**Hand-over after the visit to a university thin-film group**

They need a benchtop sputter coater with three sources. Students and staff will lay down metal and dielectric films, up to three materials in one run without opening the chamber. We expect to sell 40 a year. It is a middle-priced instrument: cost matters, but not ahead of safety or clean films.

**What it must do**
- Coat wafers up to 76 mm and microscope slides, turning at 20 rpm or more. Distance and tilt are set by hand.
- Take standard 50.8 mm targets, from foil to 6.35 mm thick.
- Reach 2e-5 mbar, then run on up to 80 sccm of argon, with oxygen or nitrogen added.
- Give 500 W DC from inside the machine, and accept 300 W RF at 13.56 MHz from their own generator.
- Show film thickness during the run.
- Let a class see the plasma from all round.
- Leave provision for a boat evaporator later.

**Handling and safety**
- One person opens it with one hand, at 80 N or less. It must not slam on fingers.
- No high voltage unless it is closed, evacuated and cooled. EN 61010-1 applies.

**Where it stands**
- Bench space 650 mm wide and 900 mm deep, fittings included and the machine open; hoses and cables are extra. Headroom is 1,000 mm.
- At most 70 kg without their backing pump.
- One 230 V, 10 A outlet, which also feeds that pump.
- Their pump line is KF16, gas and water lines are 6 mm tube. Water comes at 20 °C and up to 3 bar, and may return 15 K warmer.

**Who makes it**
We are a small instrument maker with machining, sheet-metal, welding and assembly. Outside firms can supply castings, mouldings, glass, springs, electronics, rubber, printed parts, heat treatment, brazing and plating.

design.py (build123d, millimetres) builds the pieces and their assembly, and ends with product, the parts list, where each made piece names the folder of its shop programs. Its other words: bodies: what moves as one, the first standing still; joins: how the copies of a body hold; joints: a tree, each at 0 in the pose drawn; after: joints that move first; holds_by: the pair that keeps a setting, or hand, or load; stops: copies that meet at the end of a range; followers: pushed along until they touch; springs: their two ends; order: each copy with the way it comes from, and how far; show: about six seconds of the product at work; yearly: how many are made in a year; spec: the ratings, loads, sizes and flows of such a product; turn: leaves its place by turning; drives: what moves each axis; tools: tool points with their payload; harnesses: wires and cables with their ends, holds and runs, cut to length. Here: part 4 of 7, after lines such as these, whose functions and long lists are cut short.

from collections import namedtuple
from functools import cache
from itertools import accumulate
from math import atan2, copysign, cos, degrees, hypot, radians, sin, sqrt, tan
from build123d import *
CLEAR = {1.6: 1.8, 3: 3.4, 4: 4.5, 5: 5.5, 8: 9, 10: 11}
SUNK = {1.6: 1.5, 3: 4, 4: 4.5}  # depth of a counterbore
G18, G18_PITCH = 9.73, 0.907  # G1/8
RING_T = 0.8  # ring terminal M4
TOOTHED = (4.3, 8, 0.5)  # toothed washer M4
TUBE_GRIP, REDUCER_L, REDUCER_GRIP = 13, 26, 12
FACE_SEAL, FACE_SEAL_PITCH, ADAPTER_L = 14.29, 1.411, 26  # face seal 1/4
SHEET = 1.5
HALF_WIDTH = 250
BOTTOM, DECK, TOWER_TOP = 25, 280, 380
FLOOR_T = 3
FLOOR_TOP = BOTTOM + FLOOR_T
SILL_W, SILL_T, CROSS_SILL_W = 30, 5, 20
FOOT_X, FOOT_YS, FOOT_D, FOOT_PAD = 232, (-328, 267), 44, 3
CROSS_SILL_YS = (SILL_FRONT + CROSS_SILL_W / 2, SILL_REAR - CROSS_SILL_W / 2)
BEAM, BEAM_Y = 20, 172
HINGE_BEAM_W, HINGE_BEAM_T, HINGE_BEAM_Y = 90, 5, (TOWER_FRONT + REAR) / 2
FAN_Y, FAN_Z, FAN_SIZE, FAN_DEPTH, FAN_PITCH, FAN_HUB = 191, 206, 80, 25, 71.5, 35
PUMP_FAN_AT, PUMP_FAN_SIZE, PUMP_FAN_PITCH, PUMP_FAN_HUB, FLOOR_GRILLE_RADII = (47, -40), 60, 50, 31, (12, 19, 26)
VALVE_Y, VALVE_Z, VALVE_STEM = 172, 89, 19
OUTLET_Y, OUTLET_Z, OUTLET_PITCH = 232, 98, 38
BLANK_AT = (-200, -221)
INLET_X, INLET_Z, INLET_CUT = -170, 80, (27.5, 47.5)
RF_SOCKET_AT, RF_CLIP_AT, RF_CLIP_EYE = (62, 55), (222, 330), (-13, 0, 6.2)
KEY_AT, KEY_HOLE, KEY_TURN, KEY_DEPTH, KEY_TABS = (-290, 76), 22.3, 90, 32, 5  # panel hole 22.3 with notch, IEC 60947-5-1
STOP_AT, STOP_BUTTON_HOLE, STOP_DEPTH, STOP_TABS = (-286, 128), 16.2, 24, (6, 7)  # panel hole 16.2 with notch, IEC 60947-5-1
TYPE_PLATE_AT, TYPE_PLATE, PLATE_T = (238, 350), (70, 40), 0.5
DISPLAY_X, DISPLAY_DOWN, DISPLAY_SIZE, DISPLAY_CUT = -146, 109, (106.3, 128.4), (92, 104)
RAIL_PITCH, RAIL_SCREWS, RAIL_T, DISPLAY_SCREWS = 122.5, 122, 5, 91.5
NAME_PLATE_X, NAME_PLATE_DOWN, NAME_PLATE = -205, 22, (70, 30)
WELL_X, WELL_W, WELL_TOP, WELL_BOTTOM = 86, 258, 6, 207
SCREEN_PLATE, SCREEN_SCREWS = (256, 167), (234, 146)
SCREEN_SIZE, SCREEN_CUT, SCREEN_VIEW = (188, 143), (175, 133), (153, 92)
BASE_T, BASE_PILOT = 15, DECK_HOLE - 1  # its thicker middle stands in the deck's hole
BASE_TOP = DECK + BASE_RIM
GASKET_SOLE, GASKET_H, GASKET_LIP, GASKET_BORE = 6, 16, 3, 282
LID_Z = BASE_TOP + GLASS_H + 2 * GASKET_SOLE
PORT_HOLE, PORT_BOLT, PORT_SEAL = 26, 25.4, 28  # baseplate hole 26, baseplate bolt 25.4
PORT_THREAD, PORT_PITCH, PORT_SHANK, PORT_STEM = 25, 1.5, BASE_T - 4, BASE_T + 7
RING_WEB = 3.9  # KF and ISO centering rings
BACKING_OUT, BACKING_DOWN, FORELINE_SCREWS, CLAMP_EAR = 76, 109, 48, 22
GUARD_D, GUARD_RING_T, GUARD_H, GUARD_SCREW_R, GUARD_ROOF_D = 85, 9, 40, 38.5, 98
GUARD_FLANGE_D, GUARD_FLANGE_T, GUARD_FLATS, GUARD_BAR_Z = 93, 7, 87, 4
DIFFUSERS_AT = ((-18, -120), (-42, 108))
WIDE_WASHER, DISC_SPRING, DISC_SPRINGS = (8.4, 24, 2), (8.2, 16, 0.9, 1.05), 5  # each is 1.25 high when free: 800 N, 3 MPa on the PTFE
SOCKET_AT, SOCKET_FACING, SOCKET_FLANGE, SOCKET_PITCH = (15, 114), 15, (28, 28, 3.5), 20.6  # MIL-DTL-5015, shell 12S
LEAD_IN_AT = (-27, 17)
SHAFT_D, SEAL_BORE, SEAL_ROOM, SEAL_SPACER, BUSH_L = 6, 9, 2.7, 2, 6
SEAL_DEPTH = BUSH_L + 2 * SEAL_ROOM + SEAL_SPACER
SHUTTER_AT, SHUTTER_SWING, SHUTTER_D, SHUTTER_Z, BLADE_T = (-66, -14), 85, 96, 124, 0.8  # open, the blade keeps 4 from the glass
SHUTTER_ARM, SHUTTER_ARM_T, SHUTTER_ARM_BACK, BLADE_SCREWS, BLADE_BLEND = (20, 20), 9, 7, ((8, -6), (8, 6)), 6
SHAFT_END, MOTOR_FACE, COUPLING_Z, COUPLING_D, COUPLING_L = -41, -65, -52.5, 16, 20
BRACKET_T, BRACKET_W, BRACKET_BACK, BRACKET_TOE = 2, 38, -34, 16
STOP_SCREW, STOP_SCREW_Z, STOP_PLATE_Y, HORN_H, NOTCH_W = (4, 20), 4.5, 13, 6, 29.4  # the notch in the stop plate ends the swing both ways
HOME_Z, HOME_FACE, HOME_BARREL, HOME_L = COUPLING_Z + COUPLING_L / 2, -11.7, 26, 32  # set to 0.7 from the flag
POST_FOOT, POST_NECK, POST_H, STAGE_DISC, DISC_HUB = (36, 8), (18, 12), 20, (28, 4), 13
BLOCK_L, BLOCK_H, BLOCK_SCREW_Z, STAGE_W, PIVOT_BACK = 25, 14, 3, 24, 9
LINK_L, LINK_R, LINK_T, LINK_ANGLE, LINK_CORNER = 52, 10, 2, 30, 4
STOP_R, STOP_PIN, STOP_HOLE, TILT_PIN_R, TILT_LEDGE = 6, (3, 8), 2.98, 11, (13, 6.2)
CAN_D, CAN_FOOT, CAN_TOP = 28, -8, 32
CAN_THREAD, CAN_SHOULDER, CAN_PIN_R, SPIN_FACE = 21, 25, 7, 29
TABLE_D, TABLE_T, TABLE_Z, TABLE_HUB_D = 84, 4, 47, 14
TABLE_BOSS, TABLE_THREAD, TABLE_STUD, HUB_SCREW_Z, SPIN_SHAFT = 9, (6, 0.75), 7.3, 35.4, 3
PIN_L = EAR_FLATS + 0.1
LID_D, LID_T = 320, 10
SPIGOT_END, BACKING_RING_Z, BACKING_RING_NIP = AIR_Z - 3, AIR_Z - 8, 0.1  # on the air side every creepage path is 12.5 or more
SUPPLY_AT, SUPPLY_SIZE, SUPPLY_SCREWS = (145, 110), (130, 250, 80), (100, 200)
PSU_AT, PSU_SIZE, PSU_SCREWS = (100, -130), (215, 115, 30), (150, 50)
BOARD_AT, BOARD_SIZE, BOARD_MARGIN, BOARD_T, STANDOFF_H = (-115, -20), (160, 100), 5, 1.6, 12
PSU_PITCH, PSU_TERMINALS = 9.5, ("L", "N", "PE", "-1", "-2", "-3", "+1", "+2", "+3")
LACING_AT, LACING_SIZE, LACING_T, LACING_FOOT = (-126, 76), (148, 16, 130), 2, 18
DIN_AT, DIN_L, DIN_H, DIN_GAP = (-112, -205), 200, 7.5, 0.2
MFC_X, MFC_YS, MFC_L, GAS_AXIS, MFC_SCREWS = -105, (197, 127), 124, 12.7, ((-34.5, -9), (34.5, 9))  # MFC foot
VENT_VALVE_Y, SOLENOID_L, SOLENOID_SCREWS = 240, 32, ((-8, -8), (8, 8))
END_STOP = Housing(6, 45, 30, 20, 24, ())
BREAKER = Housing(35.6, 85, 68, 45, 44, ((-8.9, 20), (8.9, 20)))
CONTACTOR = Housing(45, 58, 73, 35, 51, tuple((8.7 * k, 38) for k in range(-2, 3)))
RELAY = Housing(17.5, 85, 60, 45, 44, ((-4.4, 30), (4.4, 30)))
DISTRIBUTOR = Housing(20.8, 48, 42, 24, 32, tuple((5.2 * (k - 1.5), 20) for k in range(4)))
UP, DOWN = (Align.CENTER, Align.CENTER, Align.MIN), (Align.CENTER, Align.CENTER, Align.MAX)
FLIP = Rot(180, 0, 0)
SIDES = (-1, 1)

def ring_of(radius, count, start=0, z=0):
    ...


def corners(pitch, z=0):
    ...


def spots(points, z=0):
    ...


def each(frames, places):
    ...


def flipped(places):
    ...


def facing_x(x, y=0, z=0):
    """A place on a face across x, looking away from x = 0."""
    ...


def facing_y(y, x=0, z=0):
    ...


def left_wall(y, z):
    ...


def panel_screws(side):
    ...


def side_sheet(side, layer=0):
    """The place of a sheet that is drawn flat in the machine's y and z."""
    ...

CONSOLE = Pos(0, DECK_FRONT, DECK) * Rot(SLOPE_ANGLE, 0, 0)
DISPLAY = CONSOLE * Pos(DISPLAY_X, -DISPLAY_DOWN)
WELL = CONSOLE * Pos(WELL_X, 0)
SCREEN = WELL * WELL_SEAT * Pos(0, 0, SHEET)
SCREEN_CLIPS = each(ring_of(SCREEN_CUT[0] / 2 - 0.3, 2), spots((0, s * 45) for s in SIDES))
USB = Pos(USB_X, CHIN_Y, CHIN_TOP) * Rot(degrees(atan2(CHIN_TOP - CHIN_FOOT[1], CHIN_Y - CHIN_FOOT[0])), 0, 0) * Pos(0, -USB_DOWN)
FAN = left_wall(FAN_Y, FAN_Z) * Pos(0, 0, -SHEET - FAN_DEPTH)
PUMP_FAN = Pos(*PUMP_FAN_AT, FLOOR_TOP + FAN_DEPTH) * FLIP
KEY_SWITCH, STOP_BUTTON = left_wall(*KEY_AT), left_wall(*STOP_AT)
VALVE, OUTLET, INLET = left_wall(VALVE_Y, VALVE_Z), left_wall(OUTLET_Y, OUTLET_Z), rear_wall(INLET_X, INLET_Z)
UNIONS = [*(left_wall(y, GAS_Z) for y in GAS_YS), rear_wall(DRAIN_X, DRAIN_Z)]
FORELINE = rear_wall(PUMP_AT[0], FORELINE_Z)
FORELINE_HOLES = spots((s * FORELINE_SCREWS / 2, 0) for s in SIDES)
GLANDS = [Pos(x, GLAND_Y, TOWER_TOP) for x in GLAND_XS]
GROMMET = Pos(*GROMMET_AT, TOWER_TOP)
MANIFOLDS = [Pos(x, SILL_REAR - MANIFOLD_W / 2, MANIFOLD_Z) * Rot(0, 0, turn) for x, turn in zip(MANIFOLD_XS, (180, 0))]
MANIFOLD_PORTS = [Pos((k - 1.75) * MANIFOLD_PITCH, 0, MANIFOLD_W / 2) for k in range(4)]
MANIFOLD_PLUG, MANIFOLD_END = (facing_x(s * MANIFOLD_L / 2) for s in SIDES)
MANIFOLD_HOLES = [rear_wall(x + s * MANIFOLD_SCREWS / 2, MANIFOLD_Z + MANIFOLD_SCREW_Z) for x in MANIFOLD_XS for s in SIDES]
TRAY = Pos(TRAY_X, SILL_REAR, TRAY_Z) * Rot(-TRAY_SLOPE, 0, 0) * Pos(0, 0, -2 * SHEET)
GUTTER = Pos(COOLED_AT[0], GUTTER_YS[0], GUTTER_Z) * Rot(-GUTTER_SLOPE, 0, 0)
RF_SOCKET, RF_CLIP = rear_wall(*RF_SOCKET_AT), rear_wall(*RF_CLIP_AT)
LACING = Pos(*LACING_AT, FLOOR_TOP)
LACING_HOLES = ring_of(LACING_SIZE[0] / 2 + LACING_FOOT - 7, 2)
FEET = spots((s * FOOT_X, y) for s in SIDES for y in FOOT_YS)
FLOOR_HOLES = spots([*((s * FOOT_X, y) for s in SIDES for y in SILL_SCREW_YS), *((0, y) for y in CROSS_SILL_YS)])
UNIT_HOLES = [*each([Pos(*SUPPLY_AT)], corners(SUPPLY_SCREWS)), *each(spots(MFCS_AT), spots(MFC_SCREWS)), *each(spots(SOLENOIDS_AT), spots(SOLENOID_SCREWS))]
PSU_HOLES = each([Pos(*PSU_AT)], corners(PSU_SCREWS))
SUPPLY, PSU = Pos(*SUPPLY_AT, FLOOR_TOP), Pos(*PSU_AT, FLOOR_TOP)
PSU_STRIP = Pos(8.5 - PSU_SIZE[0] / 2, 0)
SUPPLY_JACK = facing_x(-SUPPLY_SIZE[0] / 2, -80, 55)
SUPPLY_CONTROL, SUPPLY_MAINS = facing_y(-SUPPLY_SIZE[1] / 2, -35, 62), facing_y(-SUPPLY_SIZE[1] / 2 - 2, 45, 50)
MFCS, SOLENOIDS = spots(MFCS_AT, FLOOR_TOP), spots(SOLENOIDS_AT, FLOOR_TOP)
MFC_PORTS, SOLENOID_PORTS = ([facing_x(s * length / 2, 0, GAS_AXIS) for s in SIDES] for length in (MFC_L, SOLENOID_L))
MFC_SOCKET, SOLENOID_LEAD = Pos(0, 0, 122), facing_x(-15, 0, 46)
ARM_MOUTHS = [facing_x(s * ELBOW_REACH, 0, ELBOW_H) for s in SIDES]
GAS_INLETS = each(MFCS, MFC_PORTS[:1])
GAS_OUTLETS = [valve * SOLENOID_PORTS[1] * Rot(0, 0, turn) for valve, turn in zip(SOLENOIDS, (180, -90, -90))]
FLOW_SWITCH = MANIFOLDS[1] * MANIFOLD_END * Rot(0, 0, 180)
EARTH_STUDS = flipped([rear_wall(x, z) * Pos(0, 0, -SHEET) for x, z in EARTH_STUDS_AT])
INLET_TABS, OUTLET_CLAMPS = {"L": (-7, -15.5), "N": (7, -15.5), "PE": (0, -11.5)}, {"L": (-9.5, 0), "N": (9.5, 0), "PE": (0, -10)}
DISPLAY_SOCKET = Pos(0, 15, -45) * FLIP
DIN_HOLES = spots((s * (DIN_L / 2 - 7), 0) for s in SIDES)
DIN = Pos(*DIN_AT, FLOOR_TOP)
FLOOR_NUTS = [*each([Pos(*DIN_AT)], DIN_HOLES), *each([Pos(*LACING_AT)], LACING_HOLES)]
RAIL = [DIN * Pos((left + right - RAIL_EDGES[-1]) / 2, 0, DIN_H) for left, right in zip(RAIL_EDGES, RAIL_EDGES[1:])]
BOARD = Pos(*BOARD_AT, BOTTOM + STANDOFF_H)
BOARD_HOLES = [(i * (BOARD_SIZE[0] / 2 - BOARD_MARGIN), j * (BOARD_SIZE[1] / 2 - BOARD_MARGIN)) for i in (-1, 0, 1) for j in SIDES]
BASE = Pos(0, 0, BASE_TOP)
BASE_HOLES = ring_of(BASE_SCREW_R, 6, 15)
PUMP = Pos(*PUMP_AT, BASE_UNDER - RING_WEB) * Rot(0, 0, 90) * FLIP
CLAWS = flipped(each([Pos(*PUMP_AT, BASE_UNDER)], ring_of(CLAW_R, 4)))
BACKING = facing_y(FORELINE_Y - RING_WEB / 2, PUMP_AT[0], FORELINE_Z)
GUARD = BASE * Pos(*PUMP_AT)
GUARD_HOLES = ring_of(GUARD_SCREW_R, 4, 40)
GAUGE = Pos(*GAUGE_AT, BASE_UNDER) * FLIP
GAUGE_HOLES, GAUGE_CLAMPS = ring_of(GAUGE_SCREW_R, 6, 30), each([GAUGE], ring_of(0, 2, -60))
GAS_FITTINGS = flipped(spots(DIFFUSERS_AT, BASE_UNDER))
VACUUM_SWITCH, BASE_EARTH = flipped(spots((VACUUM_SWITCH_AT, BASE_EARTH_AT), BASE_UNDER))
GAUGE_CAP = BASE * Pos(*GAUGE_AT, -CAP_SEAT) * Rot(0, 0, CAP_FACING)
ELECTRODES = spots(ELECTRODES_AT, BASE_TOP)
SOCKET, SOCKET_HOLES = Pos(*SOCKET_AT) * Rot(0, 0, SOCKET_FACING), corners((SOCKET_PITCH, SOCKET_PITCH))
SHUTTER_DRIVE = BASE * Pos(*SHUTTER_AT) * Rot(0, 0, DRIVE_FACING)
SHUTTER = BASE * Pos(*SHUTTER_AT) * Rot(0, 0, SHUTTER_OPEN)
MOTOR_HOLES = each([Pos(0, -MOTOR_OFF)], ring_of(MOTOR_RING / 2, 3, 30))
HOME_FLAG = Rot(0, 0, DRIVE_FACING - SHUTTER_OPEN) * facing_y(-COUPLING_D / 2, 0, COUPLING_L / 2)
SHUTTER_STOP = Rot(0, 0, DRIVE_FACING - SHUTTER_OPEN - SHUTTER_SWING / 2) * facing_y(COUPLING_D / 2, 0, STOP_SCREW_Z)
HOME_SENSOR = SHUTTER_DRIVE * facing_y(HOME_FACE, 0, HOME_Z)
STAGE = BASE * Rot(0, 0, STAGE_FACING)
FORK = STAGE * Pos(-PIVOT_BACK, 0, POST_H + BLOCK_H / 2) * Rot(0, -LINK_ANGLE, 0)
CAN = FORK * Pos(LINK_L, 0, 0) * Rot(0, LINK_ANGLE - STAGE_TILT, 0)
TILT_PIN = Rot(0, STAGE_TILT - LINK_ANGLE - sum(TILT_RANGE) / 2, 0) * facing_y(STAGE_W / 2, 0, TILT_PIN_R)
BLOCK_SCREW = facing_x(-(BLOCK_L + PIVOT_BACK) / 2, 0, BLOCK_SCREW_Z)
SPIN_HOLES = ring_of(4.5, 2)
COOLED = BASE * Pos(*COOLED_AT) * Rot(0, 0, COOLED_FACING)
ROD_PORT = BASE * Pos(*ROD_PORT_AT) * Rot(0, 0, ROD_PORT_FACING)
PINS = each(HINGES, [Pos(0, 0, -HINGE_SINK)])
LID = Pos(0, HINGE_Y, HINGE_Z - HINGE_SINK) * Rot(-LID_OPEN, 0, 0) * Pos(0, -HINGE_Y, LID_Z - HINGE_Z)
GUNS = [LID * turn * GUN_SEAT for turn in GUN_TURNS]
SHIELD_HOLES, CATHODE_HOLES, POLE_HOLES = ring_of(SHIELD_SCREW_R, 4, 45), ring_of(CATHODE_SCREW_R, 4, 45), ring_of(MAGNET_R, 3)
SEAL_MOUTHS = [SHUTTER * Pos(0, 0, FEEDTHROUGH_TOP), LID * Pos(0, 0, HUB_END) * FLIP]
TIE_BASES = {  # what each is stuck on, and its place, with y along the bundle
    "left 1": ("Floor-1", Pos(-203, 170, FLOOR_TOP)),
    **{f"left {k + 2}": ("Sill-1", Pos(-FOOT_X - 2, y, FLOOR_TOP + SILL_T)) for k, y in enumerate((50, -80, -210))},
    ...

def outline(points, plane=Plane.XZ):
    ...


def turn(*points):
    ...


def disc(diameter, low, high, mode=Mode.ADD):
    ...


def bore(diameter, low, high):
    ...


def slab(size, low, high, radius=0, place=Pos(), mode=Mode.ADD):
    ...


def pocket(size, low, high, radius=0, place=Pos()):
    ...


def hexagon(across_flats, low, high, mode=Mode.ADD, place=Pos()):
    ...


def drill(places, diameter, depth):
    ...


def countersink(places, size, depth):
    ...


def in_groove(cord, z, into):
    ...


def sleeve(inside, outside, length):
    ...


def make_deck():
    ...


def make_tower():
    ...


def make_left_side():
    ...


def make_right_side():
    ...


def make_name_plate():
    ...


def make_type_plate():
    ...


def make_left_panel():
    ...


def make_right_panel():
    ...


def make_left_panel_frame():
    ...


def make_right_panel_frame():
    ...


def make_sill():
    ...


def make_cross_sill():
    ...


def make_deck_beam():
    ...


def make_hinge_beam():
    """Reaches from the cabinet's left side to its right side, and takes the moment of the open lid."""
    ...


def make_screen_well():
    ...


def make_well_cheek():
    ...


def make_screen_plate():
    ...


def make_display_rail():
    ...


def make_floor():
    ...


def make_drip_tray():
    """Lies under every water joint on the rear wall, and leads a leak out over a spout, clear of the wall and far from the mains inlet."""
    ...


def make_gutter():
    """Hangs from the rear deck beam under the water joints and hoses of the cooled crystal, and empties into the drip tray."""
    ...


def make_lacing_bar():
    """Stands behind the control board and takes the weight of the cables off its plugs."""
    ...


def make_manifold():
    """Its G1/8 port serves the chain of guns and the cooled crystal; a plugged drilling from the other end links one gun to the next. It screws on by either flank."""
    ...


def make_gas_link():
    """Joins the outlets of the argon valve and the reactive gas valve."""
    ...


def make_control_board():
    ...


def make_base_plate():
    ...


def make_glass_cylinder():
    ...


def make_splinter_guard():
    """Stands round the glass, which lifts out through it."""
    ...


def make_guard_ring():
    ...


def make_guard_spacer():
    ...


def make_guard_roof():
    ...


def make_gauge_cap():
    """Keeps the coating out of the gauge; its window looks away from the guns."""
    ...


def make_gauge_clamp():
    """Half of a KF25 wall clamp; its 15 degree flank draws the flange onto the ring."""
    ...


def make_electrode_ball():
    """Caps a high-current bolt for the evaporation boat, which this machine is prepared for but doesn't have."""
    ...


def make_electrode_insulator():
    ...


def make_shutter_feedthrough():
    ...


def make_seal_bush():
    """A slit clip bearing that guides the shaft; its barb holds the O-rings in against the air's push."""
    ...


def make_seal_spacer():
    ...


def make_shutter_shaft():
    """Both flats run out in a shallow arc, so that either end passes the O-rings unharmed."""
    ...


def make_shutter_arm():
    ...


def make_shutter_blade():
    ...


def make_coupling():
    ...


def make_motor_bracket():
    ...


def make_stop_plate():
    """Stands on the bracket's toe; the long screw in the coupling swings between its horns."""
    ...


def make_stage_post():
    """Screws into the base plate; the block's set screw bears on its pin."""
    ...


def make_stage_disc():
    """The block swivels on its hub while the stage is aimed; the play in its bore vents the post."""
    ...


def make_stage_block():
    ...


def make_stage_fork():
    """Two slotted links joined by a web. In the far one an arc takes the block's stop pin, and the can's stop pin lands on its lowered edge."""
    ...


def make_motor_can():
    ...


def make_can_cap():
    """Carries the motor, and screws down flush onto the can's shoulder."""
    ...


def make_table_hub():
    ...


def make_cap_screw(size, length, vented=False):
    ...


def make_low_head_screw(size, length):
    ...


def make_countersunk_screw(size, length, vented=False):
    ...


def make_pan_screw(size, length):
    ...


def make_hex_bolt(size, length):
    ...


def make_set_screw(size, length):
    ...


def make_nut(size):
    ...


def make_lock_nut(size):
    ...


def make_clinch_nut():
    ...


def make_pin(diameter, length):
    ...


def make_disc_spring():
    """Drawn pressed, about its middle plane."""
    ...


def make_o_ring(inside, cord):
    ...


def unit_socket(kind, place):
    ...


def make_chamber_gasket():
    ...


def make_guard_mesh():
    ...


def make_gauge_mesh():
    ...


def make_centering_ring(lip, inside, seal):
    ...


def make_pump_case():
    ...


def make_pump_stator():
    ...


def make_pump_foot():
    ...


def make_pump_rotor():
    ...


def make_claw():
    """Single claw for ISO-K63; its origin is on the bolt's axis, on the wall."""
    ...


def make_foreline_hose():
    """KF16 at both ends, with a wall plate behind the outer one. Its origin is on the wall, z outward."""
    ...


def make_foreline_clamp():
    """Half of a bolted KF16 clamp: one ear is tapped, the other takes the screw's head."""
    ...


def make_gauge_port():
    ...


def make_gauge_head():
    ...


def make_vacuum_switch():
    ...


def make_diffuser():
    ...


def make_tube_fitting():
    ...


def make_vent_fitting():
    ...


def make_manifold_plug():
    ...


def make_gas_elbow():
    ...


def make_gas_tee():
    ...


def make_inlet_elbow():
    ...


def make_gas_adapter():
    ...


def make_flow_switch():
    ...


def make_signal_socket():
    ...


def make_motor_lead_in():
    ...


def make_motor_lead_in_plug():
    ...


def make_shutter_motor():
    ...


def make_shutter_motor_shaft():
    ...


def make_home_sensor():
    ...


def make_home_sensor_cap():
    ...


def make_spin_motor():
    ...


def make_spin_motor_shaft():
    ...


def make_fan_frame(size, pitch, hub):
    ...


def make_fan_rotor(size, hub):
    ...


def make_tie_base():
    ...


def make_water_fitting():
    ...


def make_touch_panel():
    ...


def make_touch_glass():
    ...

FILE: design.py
def make_touch_screen():
    with BuildPart() as screen:
        slab(SCREEN_VIEW, 5, 5.7, place=Pos(0, 6))
    return screen.part


@cache
def make_touch_panel_clip():
    with BuildPart() as clip:
        slab((9.8, 10), -19, -14, place=Pos(5, 0))
        slab((4, 5), -19, -14)
        slab((1.5, 10), -19, -14, place=Pos(-2.25, 0))
        drill([Pos(5.5, 0, -14)], 4, 5)
    return clip.part


def make_pump_display():
    with BuildPart() as unit:
        slab(DISPLAY_SIZE, 0, 2.5, 1)
        slab((DISPLAY_CUT[0] - 2, DISPLAY_CUT[1] - 2), -45, 0, 2)
        unit_socket("M12 5", DISPLAY_SOCKET)
        drill(corners((DISPLAY_SCREWS, RAIL_PITCH), 2.5), CLEAR[3], 2.5)
        pocket((62, 24), 1.5, 2.5, place=Pos(0, 14.5))
        with Locations(*corners((97, 75), 2.5)):
            Cone(2.8, 1.9, 0.9, align=UP)
            for slot in ((2.8, 0.7), (0.7, 2.8)):
                Box(*slot, 2, mode=Mode.SUBTRACT)
        with Locations((34.5, -16.5), (34.5, -22)):
            disc(3, 2.5, 3)
    return unit.part


def make_pump_display_window():
    with BuildPart() as window:
        slab((61.8, 23.8), 1.5, 2.3, place=Pos(0, 14.5))
    return window.part


@cache
def make_pump_display_key():
    with BuildPart() as key:
        slab((14, 14), 2.5, 3.2, 2)
    return key.part


def snap_shank(diameter, depth):
    """A round shank with a barb behind the sheet."""
    r = diameter / 2
    turn((0, 0), (r - 0.1, 0), (r - 0.1, -SHEET - 0.05), (r + 0.4, -SHEET - 0.1), (r - 0.6, -depth), (r - 1.6, -depth), (r - 1.6, -0.5), (0, -0.5))


def make_usb_socket():
    with BuildPart() as socket:
        slab((26, 30), 0, 3, 3.5)
        snap_shank(20, 12)
        slab((15, 8), -22, 0)
        bore(20, 2, 3)
        pocket((12.5, 5.2), -7, 3)
    return socket.part


def make_blanking_plug():
    with BuildPart() as plug:
        disc(16, 0, 3.5)
        fillet(plug.edges().sort_by(Axis.Z)[-1], 1)
        snap_shank(13, 9.5)
    return plug.part


@cache
def make_cable_gland():
    with BuildPart() as gland:
        disc(12, -8, 6)
        hexagon(15, 0, 4)
        hexagon(14, 6, 13.5)
        turn((0, 13.5), (6.9, 13.5), (6.6, 17), (4.8, 20), (0, 20))
        bore(7, -8, 10)
        bore(5.6, 10, 20)  # its seal, drawn tight
    return gland.part


def make_hose_grommet():
    with BuildPart() as grommet:
        turn((6, 2.5), (10.5, 2.5), (12, 0), (9, 0), (9, -SHEET), (10.2, -SHEET), (8.5, -SHEET - 2.5), (6, -SHEET - 2.5))
    return grommet.part


@cache
def make_wall_union():
    with BuildPart() as union:
        hexagon(18, 0, 4.5)
        turn((0, -20), (6, -20), (6, -12), (7, -12), (7, 11), (6, 12), (4.5, 12), (4.5, 13.5), (0, 13.5))
        bore(6.1, -20, 13.5)
    return union.part


def make_wall_union_collar():
    return sleeve(6.1, 13, 3)


def make_water_valve():
    """Mini ball valve on a wall nipple, with a hose nut for tube 6. z points out of the wall, y up."""
    with BuildPart() as valve:
        disc(20, -12, 0)
        hexagon(25, 0, 6)
        turn((0, -24), (6, -24), (6, 6), (8.5, 6), (8.5, 10), (10, 10), (10, 32), (6, 32), (6, 48), (5, 48), (5, 60), (0, 60))
        hexagon(19, 30, 40)
        hexagon(15, 42, 47)
        hexagon(13, 50, 58)
        with Locations(facing_y(7, 0, VALVE_STEM)):
            disc(13, 0, 6)
            disc(6, 6, 18.6)
            disc(9, 18.6, 20.5)
        bore(6.1, -24, 60)  # the ball stands open and isn't drawn
    return valve.part


def make_water_valve_lever():
    with BuildPart() as lever:
        disc(16, 0, 14)
        fillet(lever.edges().sort_by(Axis.Z)[-1], 1.5)
        slab((24, 6), 2.5, 14, 2, Pos(12, 0))
        bore(6.1, 0, 14)
        bore(9.4, 12, 14)
    return lever.part


def make_pump_outlet():
    with BuildPart() as outlet:
        slab((50, 50), 0, 4, 4)
        disc(43, -30, 0)
        bore(38, -14, 4)
        drill(flipped(spots(OUTLET_CLAMPS.values(), -30)), 4, 8)
        countersink(corners((OUTLET_PITCH, OUTLET_PITCH), 4), 3, 4)
    return outlet.part


def make_pump_plug():
    """Angled earthed plug of the backing pump's cord. z points out of the wall, y up."""
    rows = [(23, 13, 7, 6), (16, 17, 15, 12), (4, 22, 18, 17), (-10, 29, 17, 19), (-20, 35, 13, 15), (-30, 35, 9, 9), (-37, 34, 7, 7)]  # y, z, half width, half depth
    with BuildPart() as plug:
        for y, z, wide, deep in rows:
            with BuildSketch(Plane((0, y, z), (1, 0, 0), (0, -1, 0))):
                RectangleRounded(2 * wide, 2 * deep, 0.8 * min(wide, deep))
        loft()
        disc(38, -14, 12)
        with Locations(facing_y(-36, 0, 34)):
            disc(10, 0, 17)
            for rib in range(3):
                disc(13, 3 + 5 * rib, 6 + 5 * rib)
    return plug.part


def make_mains_inlet():
    wide, high = INLET_CUT
    with BuildPart() as inlet:
        slab((31, 51.5), 0, 3, 2)
        slab((wide - 0.4, high - 0.4), -24, 0, 2.3)
        extrude(outline([(-12.3, -21.8), (12.3, -21.8), (12.3, -10.2), (7.3, -5.2), (-7.3, -5.2), (-12.3, -10.2)], Plane.XY.offset(3)), -16.5, mode=Mode.SUBTRACT)
        for place in spots(INLET_TABS.values()):
            slab((2, 4), -14, 1.5, place=place)
            slab((0.8, 4.8), -32, -24, place=place)
        pocket((24, 8), 2.5, 3, place=Pos(0, 0.3))  # fuse drawer
        slab((17.6, 12.6), 3, 5.5, 1, Pos(0, 14))  # rocker
        for side in SIDES:
            extrude(outline([(side * (wide / 2 - 0.5), -SHEET - 0.1), (side * (wide / 2 + 0.7), -SHEET - 0.1), (side * (wide / 2 - 0.5), -SHEET - 7)]), 4, both=True)
    return inlet.part


def make_key_switch_head():
    with BuildPart() as head:
        disc(30, 0, 9)
        chamfer(head.edges().sort_by(Axis.Z)[-1], 1.5)
        disc(22, -16, 0)
        slab((3, 2.4), -1.2, 0, place=Pos(0, 11.5))  # lug for the hole's notch
        bore(19.3, 2, 9)
        disc(19, -KEY_DEPTH, -16)
        for tab in spots((k * KEY_TABS, 0) for k in (-1, 0, 1)):
            slab((2.8, 0.5), -KEY_DEPTH - 7, -KEY_DEPTH, place=tab)
    return head.part


def make_key_switch_lock():
    with BuildPart() as lock:
        disc(19, 2, 10.5)
        chamfer(lock.edges().sort_by(Axis.Z)[-1], 0.6)
        slab((2, 8), 9, 30)
        with BuildSketch(Plane.YZ):
            with Locations((0, 32)):
                RectangleRounded(24, 20, 7)
            with Locations((0, 37)):
                Circle(2.5, mode=Mode.SUBTRACT)
        extrude(amount=1, both=True)
    return lock.part


def make_key_switch_nut():
    with BuildPart() as nut:
        add(sleeve(22, 28.6, 5))
        drill(ring_of(14.6, 12, 0, 5), 2.4, 5)
    return nut.part


def make_stop_button():
    with BuildPart() as body:
        disc(22, 0, 4)
        disc(16, -12, 0)
        slab((1.5, 2), -1.2, 0, place=Pos(0, 8.5))  # lug for the hole's notch
        disc(14.5, -STOP_DEPTH, -12)
        bore(12.2, -5, 4)
        for tab in corners(STOP_TABS):
            slab((2.8, 0.5), -STOP_DEPTH - 7, -STOP_DEPTH, place=tab)
    return body.part


def make_stop_button_cap():
    with BuildPart() as cap:
        turn((0, -1), (6, -1), (6, 8), (14.5, 12), (14.5, 20), (0, 20))
        fillet(cap.edges().sort_by(Axis.Z)[-1], 4)
    return cap.part


def make_rf_socket():
    with BuildPart() as shell:
        turn((6, -15), (8, -15), (8, 0), (10, 0), (10, 3.6), (9.6, 4), (6, 4))
        bore(13, -13, -11)  # holds the insert by its collar
        slab((2, 2), -15, -5, place=Pos(0, 6))  # keys the insert
    return shell.part


def make_rf_socket_insert():
    with BuildPart() as insert:
        disc(11.94, -15, -5)
        disc(12.94, -13, -11)
        disc(8.4, -5, 3.5)
        pocket((2.06, 2.06), -15, -5, place=Pos(0, 6))
        pocket((0.9, 0.7), -5, 3.5, place=Pos(0, 4.2))  # coding A
        with Locations(*ring_of(2.75, 4, 45)):
            disc(1.4, -19, -15)
            bore(1.1, -5, 3.5)
    return insert.part


def make_rf_clip():
    x, _, z = RF_CLIP_EYE
    with BuildPart() as clip:
        with BuildSketch(Plane.XZ):
            Polygon((x, 0), (5, 0), (5, 2.4), (x, 2.4), align=None)
            with Locations((x, z)):
                Circle(z)
                Circle(5, mode=Mode.SUBTRACT)
        extrude(amount=5, both=True)
        bore(CLEAR[4], 0, 2.4)
    return clip.part


@cache
def make_earth_stud():
    with BuildPart() as stud:
        disc(5.5, 0, 0.8)
        disc(4, 0, 10)
    return stud.part


@cache
def make_foot():
    r = FOOT_D / 2
    with BuildPart() as foot:
        turn((0, FOOT_PAD), (r, FOOT_PAD), (r, 6), (r - 4, 9), (8, 11), (4, 11), (4, 42), (0, 42))
        hexagon(13, 11, 15)
    return foot.part


@cache
def make_foot_pad():
    with BuildPart() as pad:
        disc(FOOT_D - 2, 0, FOOT_PAD)
        chamfer(pad.edges().sort_by(Axis.Z)[0], 1)
    return pad.part


# Bought units: floor

def make_sputter_supply():
    with BuildPart() as supply:
        slab(SUPPLY_SIZE, 0, SUPPLY_SIZE[2], 2)
        with Locations((0, 0, SUPPLY_SIZE[2])):
            with GridLocations(0, 12, 1, 16):
                Box(90, 4, 2, mode=Mode.SUBTRACT)
        with Locations(SUPPLY_JACK):
            disc(16, 0, 14)  # high-voltage jack
        unit_socket("D-sub 15", SUPPLY_CONTROL)
        drill(flipped(corners(SUPPLY_SCREWS)), 4, 6)
    return supply.part


def make_supply_header():
    with BuildPart() as header:
        slab((20, 14), 0, 2, 1, SUPPLY_MAINS * Pos(0, 0, -2))
        unit_socket("pluggable 5.08 3", SUPPLY_MAINS)
    return header.part


def make_low_voltage_supply():
    length, width, height = PSU_SIZE
    with BuildPart() as supply:
        slab(PSU_SIZE, 0, height)
        pocket((17, width), 6, height, place=PSU_STRIP)
        with Locations((30, 0, height)):
            with GridLocations(9, 46, 14, 2):
                Box(3, 38, 2, mode=Mode.SUBTRACT)
        drill(flipped(corners(PSU_SCREWS)), 4, 4)
    return supply.part


def make_supply_terminals():
    with BuildPart() as strip:
        slab((15, PSU_PITCH * len(PSU_TERMINALS) + 1.5), 6, 17, place=PSU_STRIP)
        with Locations(PSU_STRIP * Pos(0, 0, 17)):
            with GridLocations(0, PSU_PITCH, 1, len(PSU_TERMINALS) + 1):
                Box(15, 1.5, 8, align=UP)
            with GridLocations(0, PSU_PITCH, 1, len(PSU_TERMINALS)):
                Cylinder(3.3, 2.5, align=UP)
    return strip.part


@cache
def make_flow_controller_block():
    r = FACE_SEAL / 2
    end = [(0, 23), (5.9, 23), (5.9, 13), (r, 13), (r, 1.5), (6.3, 0.7), (4.6, 0.7), (4.2, 0), (3.7, 0), (3.4, 0.7), (0, 0.7)]  # face seal 1/4 male
    with BuildPart() as block:
        slab((80, 28.5), 0, 29.4)
        for side in SIDES:
            revolve(outline([(side * (MFC_L / 2 - back), GAS_AXIS + r) for r, back in end]), Axis((0, 0, GAS_AXIS), (1, 0, 0)))
        drill(MFC_PORTS[:1], 4.6, MFC_L)
        drill(flipped(spots(MFC_SCREWS)), 4, 5)
    return block.part


@cache
def make_flow_controller_case():
    with BuildPart() as case:
        slab((78, 27.5), 29.4, 122)
        fillet(case.edges().filter_by(Axis.Y).group_by(Axis.Z)[-1], 4)
        unit_socket("D-sub 9", MFC_SOCKET)
    return case.part


@cache
def make_gas_valve():
    """Closed at rest; its passage is drawn as when the coil is on"""
    with BuildPart() as valve:
        slab((SOLENOID_L, 25), 0, 22, 1)
        disc(10, 22, 60)
        slab((30, 22), 24, 54, 3)
        drill(SOLENOID_PORTS, G18, 8)
        drill(SOLENOID_PORTS[:1], 2.5, SOLENOID_L)
        drill(flipped(spots(SOLENOID_SCREWS)), 4, 5)
    return valve.part


def make_din_rail():
    half = [(13.5, 0), (13.5, 6.5), (17.5, 6.5), (17.5, DIN_H), (12.5, DIN_H), (12.5, 1)]
    with BuildPart() as rail:
        extrude(outline([*half, *[(-y, z) for y, z in reversed(half)]], Plane.YZ), DIN_L / 2, both=True)
        drill(flipped(DIN_HOLES), CLEAR[4], 1)
    return rail.part


@cache
def make_rail_unit(housing):
    """A housing for the 35 mm rail, whose face is at z = 0."""
    width, height, depth, nose, shoulder, entries = housing
    with BuildPart() as unit:
        slab((width, height), -5.5, shoulder)
        slab((width, nose), shoulder, depth)
        pocket((width, 33.8), -5.5, 0)
        pocket((width, 35.2), -1.1, 0)
        for x, z in entries:
            drill([facing_y(s * height / 2, x, z) for s in SIDES], 3.8, 8)
            drill(spots(((x, s * (height / 2 - 6)) for s in SIDES), shoulder), 3.8, 5)
        if housing is BREAKER:
            slab((width - 4, 6), depth, depth + 7, 1, Pos(0, 5))  # toggle
    return unit.part


if __name__ == "__main__":
    panel_holes = [facing_x(s * HALF_WIDTH, y, z) for s in SIDES for y, z in panel_screws(s)]
    pivots = each([FORK, CAN], [facing_y(s * (STAGE_W / 2 + LINK_T)) for s in SIDES])
    pin_ends = each(PINS, [facing_x(s * PIN_L / 2) for s in SIDES])
    cathode_backs = flipped(each(GUNS, each([Pos(0, 0, BACKING_RING_Z)], CATHODE_HOLES)))
    under_base, on_washer = Pos(0, 0, -BASE_T) * FLIP, Pos(0, 0, TOOTHED[2])
    lifted = lambda places, z: each(places, [Pos(0, 0, z)])
    spring_seats = lifted(each(ELECTRODES, [under_base]), 4 + WIDE_WASHER[2])
    assembly = Compound(children=[
        Pos() * make_deck(),  # Deck-1
        Pos() * make_tower(),  # Tower-1
        side_sheet(-1) * make_left_side(),  # Left side-1
        side_sheet(1) * make_right_side(),  # Right side-1
        side_sheet(-1, 1) * make_left_panel_frame(),  # Left panel frame-1
        side_sheet(1, 1) * make_right_panel_frame(),  # Right panel frame-1
        side_sheet(-1) * make_left_panel(),  # Left panel-1
        side_sheet(1) * make_right_panel(),  # Right panel-1
        *[p * sleeve(*TOOTHED) for p in panel_holes],  # Panel washer
        *[p * on_washer * make_pan_screw(4, 8) for p in panel_holes],  # Panel screw
        *[p * make_clinch_nut() for p in flipped(lifted(panel_holes, -2 * SHEET))],  # Panel nut
        *[Pos(s * FOOT_X, 0, FLOOR_TOP + SILL_T / 2) * Rot(0, 90 - 90 * s, 0) * make_sill() for s in SIDES],  # Sill
        *[Pos(0, y, FLOOR_TOP) * make_cross_sill() for y in CROSS_SILL_YS],  # Cross sill
        *[Pos(0, s * BEAM_Y, DECK - SHEET - BEAM / 2) * make_deck_beam() for s in SIDES],  # Deck beam
        Pos(0, HINGE_BEAM_Y, TOWER_TOP - SHEET) * make_hinge_beam(),  # Hinge beam-1
        WELL * make_screen_well(),  # Screen well-1
        *[WELL * Pos(s * (WELL_W + SHEET) / 2, 0) * make_well_cheek() for s in SIDES],  # Well cheek
        SCREEN * make_screen_plate(),  # Screen plate-1
        *[SCREEN * p * sleeve(*TOOTHED) for p in corners(SCREEN_SCREWS)],  # Screen washer
        *[SCREEN * p * on_washer * make_pan_screw(4, 8) for p in corners(SCREEN_SCREWS)],  # Screen screw
        *[SCREEN * p * make_clinch_nut() for p in flipped(corners(SCREEN_SCREWS, -2 * SHEET))],  # Screen nut
        SCREEN * make_touch_panel(),  # Touch panel-1
        SCREEN * make_touch_glass(),  # Touch glass-1
        SCREEN * make_touch_screen(),  # Touch screen-1
        *[SCREEN * p * make_touch_panel_clip() for p in SCREEN_CLIPS],  # Touch panel clip
        *[SCREEN * p * Pos(5.5, 0, -SHEET - 20) * FLIP * make_pan_screw(4, 20) for p in SCREEN_CLIPS],  # Clip screw
        DISPLAY * make_pump_display(),  # Pump display-1
        DISPLAY * make_pump_display_window(),  # Pump display window-1
        *[DISPLAY * Pos(x, -35) * make_pump_display_key() for x in (-35, -10, 10, 35)],  # Pump display key
        *[DISPLAY * Pos(0, s * RAIL_PITCH / 2, -SHEET) * make_display_rail() for s in SIDES],  # Display rail
        *[DISPLAY * p * make_pan_screw(4, 8) for p in corners((RAIL_SCREWS, RAIL_PITCH))],  # Display rail screw
        *[DISPLAY * p * make_pan_screw(3, 8) for p in corners((DISPLAY_SCREWS, RAIL_PITCH), 2.5)],  # Display screw
        USB * make_usb_socket(),  # USB socket-1
        CONSOLE * Pos(NAME_PLATE_X, -NAME_PLATE_DOWN) * make_name_plate(),  # Name plate-1
        left_wall(*TYPE_PLATE_AT) * make_type_plate(),  # Type plate-1
        Pos(*BLANK_AT, DECK) * make_blanking_plug(),  # Blanking plug-1
        *[p * make_cable_gland() for p in GLANDS],  # Cable gland
        GROMMET * make_hose_grommet(),  # Hose grommet-1
        FAN * make_fan_frame(FAN_SIZE, FAN_PITCH, FAN_HUB),  # Fan frame-1
        FAN * make_fan_rotor(FAN_SIZE, FAN_HUB),  # Fan rotor-1
        *[FAN * p * make_pan_screw(4, 35) for p in corners((FAN_PITCH, FAN_PITCH), FAN_DEPTH + SHEET)],  # Fan screw
        *[FAN * p * make_lock_nut(4) for p in flipped(corners((FAN_PITCH, FAN_PITCH)))],  # Fan nut
        *[p * make_wall_union() for p in UNIONS],  # Wall union
        *[p * make_wall_union_collar() for p in lifted(UNIONS, 13.5)],  # Wall union collar
        *[p * make_nut(14) for p in flipped(lifted(UNIONS, -SHEET))],  # Wall union nut
        VALVE * make_water_valve(),  # Water valve-1

        VALVE * facing_y(13.5, 0, VALVE_STEM) * Rot(0, 0, -90) * make_water_valve_lever(),  # Water valve lever-1
        VALVE * Pos(0, 0, -SHEET) * FLIP * make_nut(20),  # Water valve nut-1
        OUTLET * make_pump_outlet(),  # Pump outlet-1
        *[OUTLET * p * make_countersunk_screw(3, 12) for p in corners((OUTLET_PITCH, OUTLET_PITCH), 4)],  # Outlet screw
        *[OUTLET * p * make_lock_nut(3) for p in flipped(corners((OUTLET_PITCH, OUTLET_PITCH), -SHEET))],  # Outlet nut
        OUTLET * make_pump_plug(),  # Pump plug-1
        INLET * make_mains_inlet(),  # Mains inlet-1
        KEY_SWITCH * make_key_switch_head(),  # Key switch head-1
        KEY_SWITCH * Rot(0, 0, KEY_TURN / 2) * make_key_switch_lock(),  # Key switch lock-1
        KEY_SWITCH * Pos(0, 0, -SHEET) * FLIP * make_key_switch_nut(),  # Key switch nut-1
        STOP_BUTTON * make_stop_button(),  # Stop button-1
        STOP_BUTTON * make_stop_button_cap(),  # Stop button cap-1
        STOP_BUTTON * Pos(0, 0, -SHEET) * FLIP * make_nut(16),  # Stop button nut-1
        RF_SOCKET * make_rf_socket(),  # RF socket-1
        RF_SOCKET * make_rf_socket_insert(),  # RF socket insert-1
        RF_SOCKET * Pos(0, 0, -SHEET) * FLIP * make_nut(16),  # RF socket nut-1
        RF_CLIP * make_rf_clip(),  # RF clip-1
        RF_CLIP * Pos(0, 0, 2.4) * make_pan_screw(4, 8),  # RF clip screw-1
        RF_CLIP * Pos(0, 0, -SHEET) * FLIP * make_clinch_nut(),  # RF clip nut-1
        TRAY * make_drip_tray(),  # Drip tray-1
        GUTTER * make_gutter(),  # Gutter-1
        *[p * make_manifold() for p in MANIFOLDS],  # Manifold
        *[p * sleeve(*TOOTHED) for p in MANIFOLD_HOLES],  # Manifold washer
        *[p * on_washer * make_pan_screw(4, 8) for p in MANIFOLD_HOLES],  # Manifold screw
        *[p * make_water_fitting() for p in each(MANIFOLDS, MANIFOLD_PORTS)],  # Manifold fitting
        *[p * MANIFOLD_PLUG * make_manifold_plug() for p in MANIFOLDS],  # Manifold plug
        MANIFOLDS[0] * MANIFOLD_END * make_tube_fitting(),  # Manifold inlet-1
        FLOW_SWITCH * make_flow_switch(),  # Flow switch-1
        *[p * make_earth_stud() for p in EARTH_STUDS],  # Earth stud
        *[p * sleeve(*TOOTHED) for p in [*lifted(EARTH_STUDS, 0.8), BASE_EARTH]],  # Earth washer
        *[p * make_nut(4) for p in lifted(EARTH_STUDS, 1.3 + RING_T)],  # Earth nut
        BASE_EARTH * on_washer * make_hex_bolt(4, 6),  # Base earth screw-1
        *[p * make_tie_base() for _, p in TIE_BASES.values()],  # Tie base
        Pos(0, 0, FLOOR_TOP) * make_floor(),  # Floor-1
        *[p * make_clinch_nut() for p in flipped(lifted(FLOOR_NUTS, BOTTOM))],  # Floor nut
        *[p * make_pan_screw(4, 8) for p in flipped(lifted(FLOOR_HOLES, BOTTOM))],  # Floor screw
        *[p * make_foot() for p in FEET],  # Foot
        *[p * make_foot_pad() for p in FEET],  # Foot pad
        *[p * make_nut(8) for p in flipped(lifted(FEET, BOTTOM))],  # Foot nut
        SUPPLY * make_sputter_supply(),  # Sputter supply-1
        SUPPLY * make_supply_header(),  # Supply header-1
        PSU * make_low_voltage_supply(),  # Low voltage supply-1
        PSU * make_supply_terminals(),  # Supply terminals-1
        *[p * make_flow_controller_block() for p in MFCS],  # Flow controller block
        *[p * make_flow_controller_case() for p in MFCS],  # Flow controller case
        *[p * make_gas_valve() for p in SOLENOIDS],  # Gas valve
        *[p * make_inlet_elbow() for p in GAS_INLETS],  # Inlet elbow
        *[p * MFC_PORTS[1] * make_gas_adapter() for p in MFCS],  # Gas adapter
        *[p * make_gas_elbow() for p in GAS_OUTLETS[:2]],  # Gas elbow
        GAS_OUTLETS[2] * make_gas_tee(),  # Gas tee-1
        GAS_OUTLETS[1] * ARM_MOUTHS[1] * Pos(0, 0, -TUBE_GRIP) * make_gas_link(),  # Gas link-1
        SOLENOIDS[0] * SOLENOID_PORTS[0] * make_vent_fitting(),  # Vent fitting-1
        *[p * sleeve(*TOOTHED) for p in flipped(lifted(UNIT_HOLES, BOTTOM))],  # Unit washer
        *[p * on_washer * make_hex_bolt(4, 8) for p in flipped(lifted(UNIT_HOLES, BOTTOM))],  # Unit screw
        *[p * make_hex_bolt(4, 6) for p in flipped(lifted(PSU_HOLES, BOTTOM))],  # Supply screw
        PUMP_FAN * make_fan_frame(PUMP_FAN_SIZE, PUMP_FAN_PITCH, PUMP_FAN_HUB),  # Pump fan frame-1
        PUMP_FAN * make_fan_rotor(PUMP_FAN_SIZE, PUMP_FAN_HUB),  # Pump fan rotor-1
        *[PUMP_FAN * p * make_pan_screw(4, 35) for p in corners((PUMP_FAN_PITCH, PUMP_FAN_PITCH), FAN_DEPTH + FLOOR_T)],  # Pump fan screw
        *[PUMP_FAN * p * make_lock_nut(4) for p in flipped(corners((PUMP_FAN_PITCH, PUMP_FAN_PITCH)))],  # Pump fan nut
        LACING * make_lacing_bar(),  # Lacing bar-1
        *[LACING * p * make_pan_screw(4, 8) for p in lifted(LACING_HOLES, LACING_T)],  # Lacing bar screw
        DIN * make_din_rail(),  # Mounting rail-1
        *[DIN * p * make_pan_screw(4, 6) for p in lifted(DIN_HOLES, 1)],  # Mounting rail screw
        *[RAIL[k] * make_rail_unit(END_STOP) for k in (0, -1)],  # End bracket
        RAIL[1] * make_rail_unit(BREAKER),  # Circuit breaker-1
        RAIL[2] * make_rail_unit(CONTACTOR),  # Contactor-1
        RAIL[3] * make_rail_unit(RELAY),  # Pump relay-1
        RAIL[4] * make_rail_unit(DISTRIBUTOR),  # Live terminal-1
        RAIL[5] * make_rail_unit(DISTRIBUTOR),  # Neutral terminal-1
        RAIL[6] * make_rail_unit(DISTRIBUTOR),  # Earth terminal-1
        BOARD * make_control_board(),  # Control board-1
        *[BOARD * p * sleeve(3, 4.2, STANDOFF_H) for p in spots(BOARD_HOLES, -STANDOFF_H)],  # Board standoff
        *[BOARD * p * make_pan_screw(3, 8) for p in spots(BOARD_HOLES, BOARD_T)],  # Board screw
        BASE * make_base_plate(),  # Base plate-1
        *[p * make_cap_screw(4, 8) for p in flipped(lifted(BASE_HOLES, DECK - SHEET))],  # Base screw
        *[p * make_chamber_gasket() for p in (BASE, Pos(0, 0, LID_Z) * FLIP)],  # Chamber gasket
        BASE * Pos(0, 0, GASKET_SOLE) * make_glass_cylinder(),  # Glass cylinder-1
        BASE * make_splinter_guard(),  # Splinter guard-1
        PUMP * make_pump_case(),  # Pump case-1
        PUMP * make_pump_foot(),  # Pump foot-1
        PUMP * make_pump_stator(),  # Pump stator-1
        PUMP * make_pump_rotor(),  # Pump rotor-1
        PUMP * Pos(0, 0, -RING_WEB / 2) * make_centering_ring(69.9, 67, 75.6),  # Pump ring-1
        PUMP * Pos(0, 0, -RING_WEB / 2) * make_o_ring(75.6, 5.3),  # Pump seal-1
        *[p * make_claw() for p in CLAWS],  # Claw
        *[p * sleeve(8.4, 16, 1.6) for p in lifted(CLAWS, 24)],  # Claw washer
        *[p * make_hex_bolt(8, 35) for p in lifted(CLAWS, 25.6)],  # Claw bolt
        BACKING * make_centering_ring(17, 16, 18),  # Foreline ring-1
        BACKING * make_o_ring(18, 5),  # Foreline seal-1
        *[BACKING * p * make_foreline_clamp() for p in ring_of(0, 2)],  # Foreline clamp
        *[BACKING * p * facing_x(10, CLAMP_EAR) * make_cap_screw(4, 20) for p in ring_of(0, 2)],  # Foreline clamp screw
        FORELINE * make_foreline_hose(),  # Foreline hose-1
        *[FORELINE * p * make_pan_screw(4, 8) for p in lifted(FORELINE_HOLES, 3)],  # Foreline screw
        *[FORELINE * p * make_clinch_nut() for p in flipped(lifted(FORELINE_HOLES, -SHEET))],  # Foreline nut
        GUARD * Rot(0, 0, 90) * make_guard_ring(),  # Guard ring-1
        GUARD * Pos(0, 0, GUARD_FLANGE_T) * make_guard_mesh(),  # Guard mesh-1
        *[GUARD * p * make_guard_spacer() for p in lifted(GUARD_HOLES, GUARD_RING_T)],  # Guard spacer
        GUARD * Pos(0, 0, GUARD_RING_T + GUARD_H) * make_guard_roof(),  # Guard roof-1
        *[GUARD * p * make_nut(4) for p in lifted(GUARD_HOLES, GUARD_RING_T + GUARD_H + 1)],  # Guard nut
        GAUGE * Pos(0, 0, RING_WEB) * make_gauge_port(),  # Gauge port-1
        GAUGE * Pos(0, 0, RING_WEB) * make_gauge_head(),  # Gauge head-1
        GAUGE * Pos(0, 0, RING_WEB / 2) * make_centering_ring(26, 24, 28),  # Gauge ring-1
        GAUGE * Pos(0, 0, RING_WEB / 2) * make_o_ring(28, 5),  # Gauge seal-1
        *[p * make_gauge_clamp() for p in GAUGE_CLAMPS],  # Gauge clamp
        *[GAUGE * p * make_hex_bolt(5, 16) for p in lifted(GAUGE_HOLES, 11)],  # Gauge screw
        GAUGE_CAP * make_gauge_cap(),  # Gauge cap-1
        GAUGE_CAP * make_gauge_mesh(),  # Gauge mesh-1
        *[p * make_diffuser() for p in spots(DIFFUSERS_AT, BASE_TOP)],  # Diffuser
        *[p * make_tube_fitting() for p in GAS_FITTINGS],  # Gas fitting
        VACUUM_SWITCH * make_vacuum_switch(),  # Vacuum switch-1
        *[p * make_electrode_ball() for p in lifted(ELECTRODES, 4)],  # Electrode ball
        *[p * end * make_electrode_insulator() for end in (Pos(), under_base) for p in ELECTRODES],  # Electrode insulator
        *[p * in_groove(1.5, 4, -1) * make_o_ring(13, 1.5) for p in ELECTRODES],  # Ball seal
        *[p * in_groove(1.5, 0, 1) * make_o_ring(22, 1.5) for p in ELECTRODES],  # Electrode seal
        *[p * under_base * Pos(0, 0, 4) * sleeve(*WIDE_WASHER) for p in ELECTRODES],  # Electrode washer
        *[p * Pos(0, 0, (k + 0.5) * DISC_SPRING[3]) * Rot(180 * k, 0, 0) * make_disc_spring() for k in range(DISC_SPRINGS) for p in spring_seats],  # Disc spring
        *[p * make_cap_screw(8, 40) for p in lifted(spring_seats, DISC_SPRINGS * DISC_SPRING[3])],  # Electrode screw
        BASE * SOCKET * make_signal_socket(),  # Signal socket-1
        *[BASE * SOCKET * p * make_cap_screw(3, 8, vented=True) for p in lifted(SOCKET_HOLES, SOCKET_FLANGE[2])],  # Signal socket screw
        BASE * Pos(*LEAD_IN_AT) * make_motor_lead_in(),  # Motor lead in-1
        BASE * Pos(*LEAD_IN_AT) * make_motor_lead_in_plug(),  # Motor lead in plug-1
        BASE * Pos(*LEAD_IN_AT) * under_base * make_nut(8),  # Motor lead in nut-1
        SHUTTER_DRIVE * make_shutter_feedthrough(),  # Shutter feedthrough-1
        *[p * in_groove(2, 0, 1) * make_o_ring(PORT_SEAL, 2) for p in (SHUTTER_DRIVE, COOLED, LID * Pos(0, 0, LID_T), ROD_PORT)],  # Port seal
        *[p * under_base * make_nut(25) for p in (SHUTTER_DRIVE * Pos(0, 0, -BRACKET_T), COOLED, ROD_PORT)],  # Port nut
        *[p * make_seal_bush() for p in SEAL_MOUTHS],  # Seal bush
        *[p * make_seal_spacer() for p in lifted(SEAL_MOUTHS, SEAL_ROOM - SEAL_DEPTH)],  # Seal spacer
        *[p * Pos(0, 0, z) * make_o_ring(SHAFT_D, 2) for p in SEAL_MOUTHS for z in (SEAL_ROOM / 2 - SEAL_DEPTH, -BUSH_L - SEAL_ROOM / 2)],  # Shaft seal
        SHUTTER * Pos(0, 0, -PORT_STEM) * sleeve(8.6, 13, 5),  # Shutter bearing outer-1
        SHUTTER * Pos(0, 0, -PORT_STEM) * sleeve(SHAFT_D, 8.2, 5),  # Shutter bearing inner-1
        SHUTTER * make_shutter_shaft(),  # Shutter shaft-1
        SHUTTER * Pos(0, 0, SHUTTER_Z) * make_shutter_arm(),  # Shutter arm-1
        SHUTTER * Pos(0, 0, SHUTTER_Z) * make_shutter_blade(),  # Shutter blade-1
        *[SHUTTER * p * make_low_head_screw(4, 8) for p in spots(BLADE_SCREWS, SHUTTER_Z + BLADE_T)],  # Blade screw
        SHUTTER * Pos(0, 0, COUPLING_Z) * make_coupling(),  # Coupling-1
        *[SHUTTER * facing_y(8.5, 0, z) * make_set_screw(4, 6) for z in (COUPLING_Z + 4.5, COUPLING_Z + COUPLING_L - 4.5, SHUTTER_Z - SHUTTER_ARM_T / 2)],  # Shutter set screw
        SHUTTER_DRIVE * make_motor_bracket(),  # Motor bracket-1
        SHUTTER_DRIVE * Pos(0, STOP_PLATE_Y, MOTOR_FACE + BRACKET_T) * Rot(90, 0, 0) * make_stop_plate(),  # Stop plate-1
        SHUTTER_DRIVE * Pos(0, 0, MOTOR_FACE) * make_shutter_motor(),  # Shutter motor-1
        SHUTTER * Pos(0, 0, MOTOR_FACE) * make_shutter_motor_shaft(),  # Shutter motor shaft-1
        *[SHUTTER_DRIVE * p * make_hex_bolt(3, 5) for p in lifted(MOTOR_HOLES, MOTOR_FACE + BRACKET_T)],  # Shutter motor screw
        SHUTTER * Pos(0, 0, COUPLING_Z) * HOME_FLAG * make_cap_screw(3, 4),  # Home flag screw-1
        SHUTTER * Pos(0, 0, COUPLING_Z) * SHUTTER_STOP * Pos(0, 0, STOP_SCREW[1] - (COUPLING_D - SHAFT_D) / 2) * make_set_screw(*STOP_SCREW),  # Shutter stop screw-1
        HOME_SENSOR * make_home_sensor(),  # Home sensor-1
        HOME_SENSOR * make_home_sensor_cap(),  # Home sensor cap-1
        SHUTTER_DRIVE * facing_y(BRACKET_BACK, 0, HOME_Z) * make_nut(5),  # Home sensor nut-1
        STAGE * make_stage_post(),  # Stage post-1
        STAGE * make_stage_disc(),  # Stage disc-1
        STAGE * Pos(0, 0, POST_H) * make_stage_block(),  # Stage block-1
        STAGE * Pos(0, 0, POST_H) * BLOCK_SCREW * make_set_screw(3, 12),  # Stage screw-1
        FORK * make_stage_fork(),  # Stage fork-1
        *[p * sleeve(4.3, 9, 0.5) for p in pivots],  # Pivot washer
        *[p * make_cap_screw(4, 10, vented=True) for p in lifted(pivots, 0.5)],  # Pivot screw
        *[p * make_pin(*STOP_PIN) for p in flipped([FORK * facing_y(STAGE_W / 2 + LINK_T, STOP_R), CAN * TILT_PIN * Pos(0, 0, LINK_T)])],  # Stop pin
        CAN * make_motor_can(),  # Motor can-1
        CAN * make_can_cap(),  # Can cap-1
        CAN * Pos(0, 0, SPIN_FACE) * make_spin_motor(),  # Spin motor-1
        CAN * Pos(0, 0, SPIN_FACE) * make_spin_motor_shaft(),  # Spin motor shaft-1
        *[CAN * p * make_cap_screw(1.6, 3) for p in lifted(SPIN_HOLES, CAN_TOP - SUNK[1.6])],  # Spin motor screw
        CAN * make_table_hub(),  # Table hub-1
        CAN * facing_y(TABLE_HUB_D / 2, 0, HUB_SCREW_Z) * make_set_screw(2.5, 6),  # Hub set screw-1
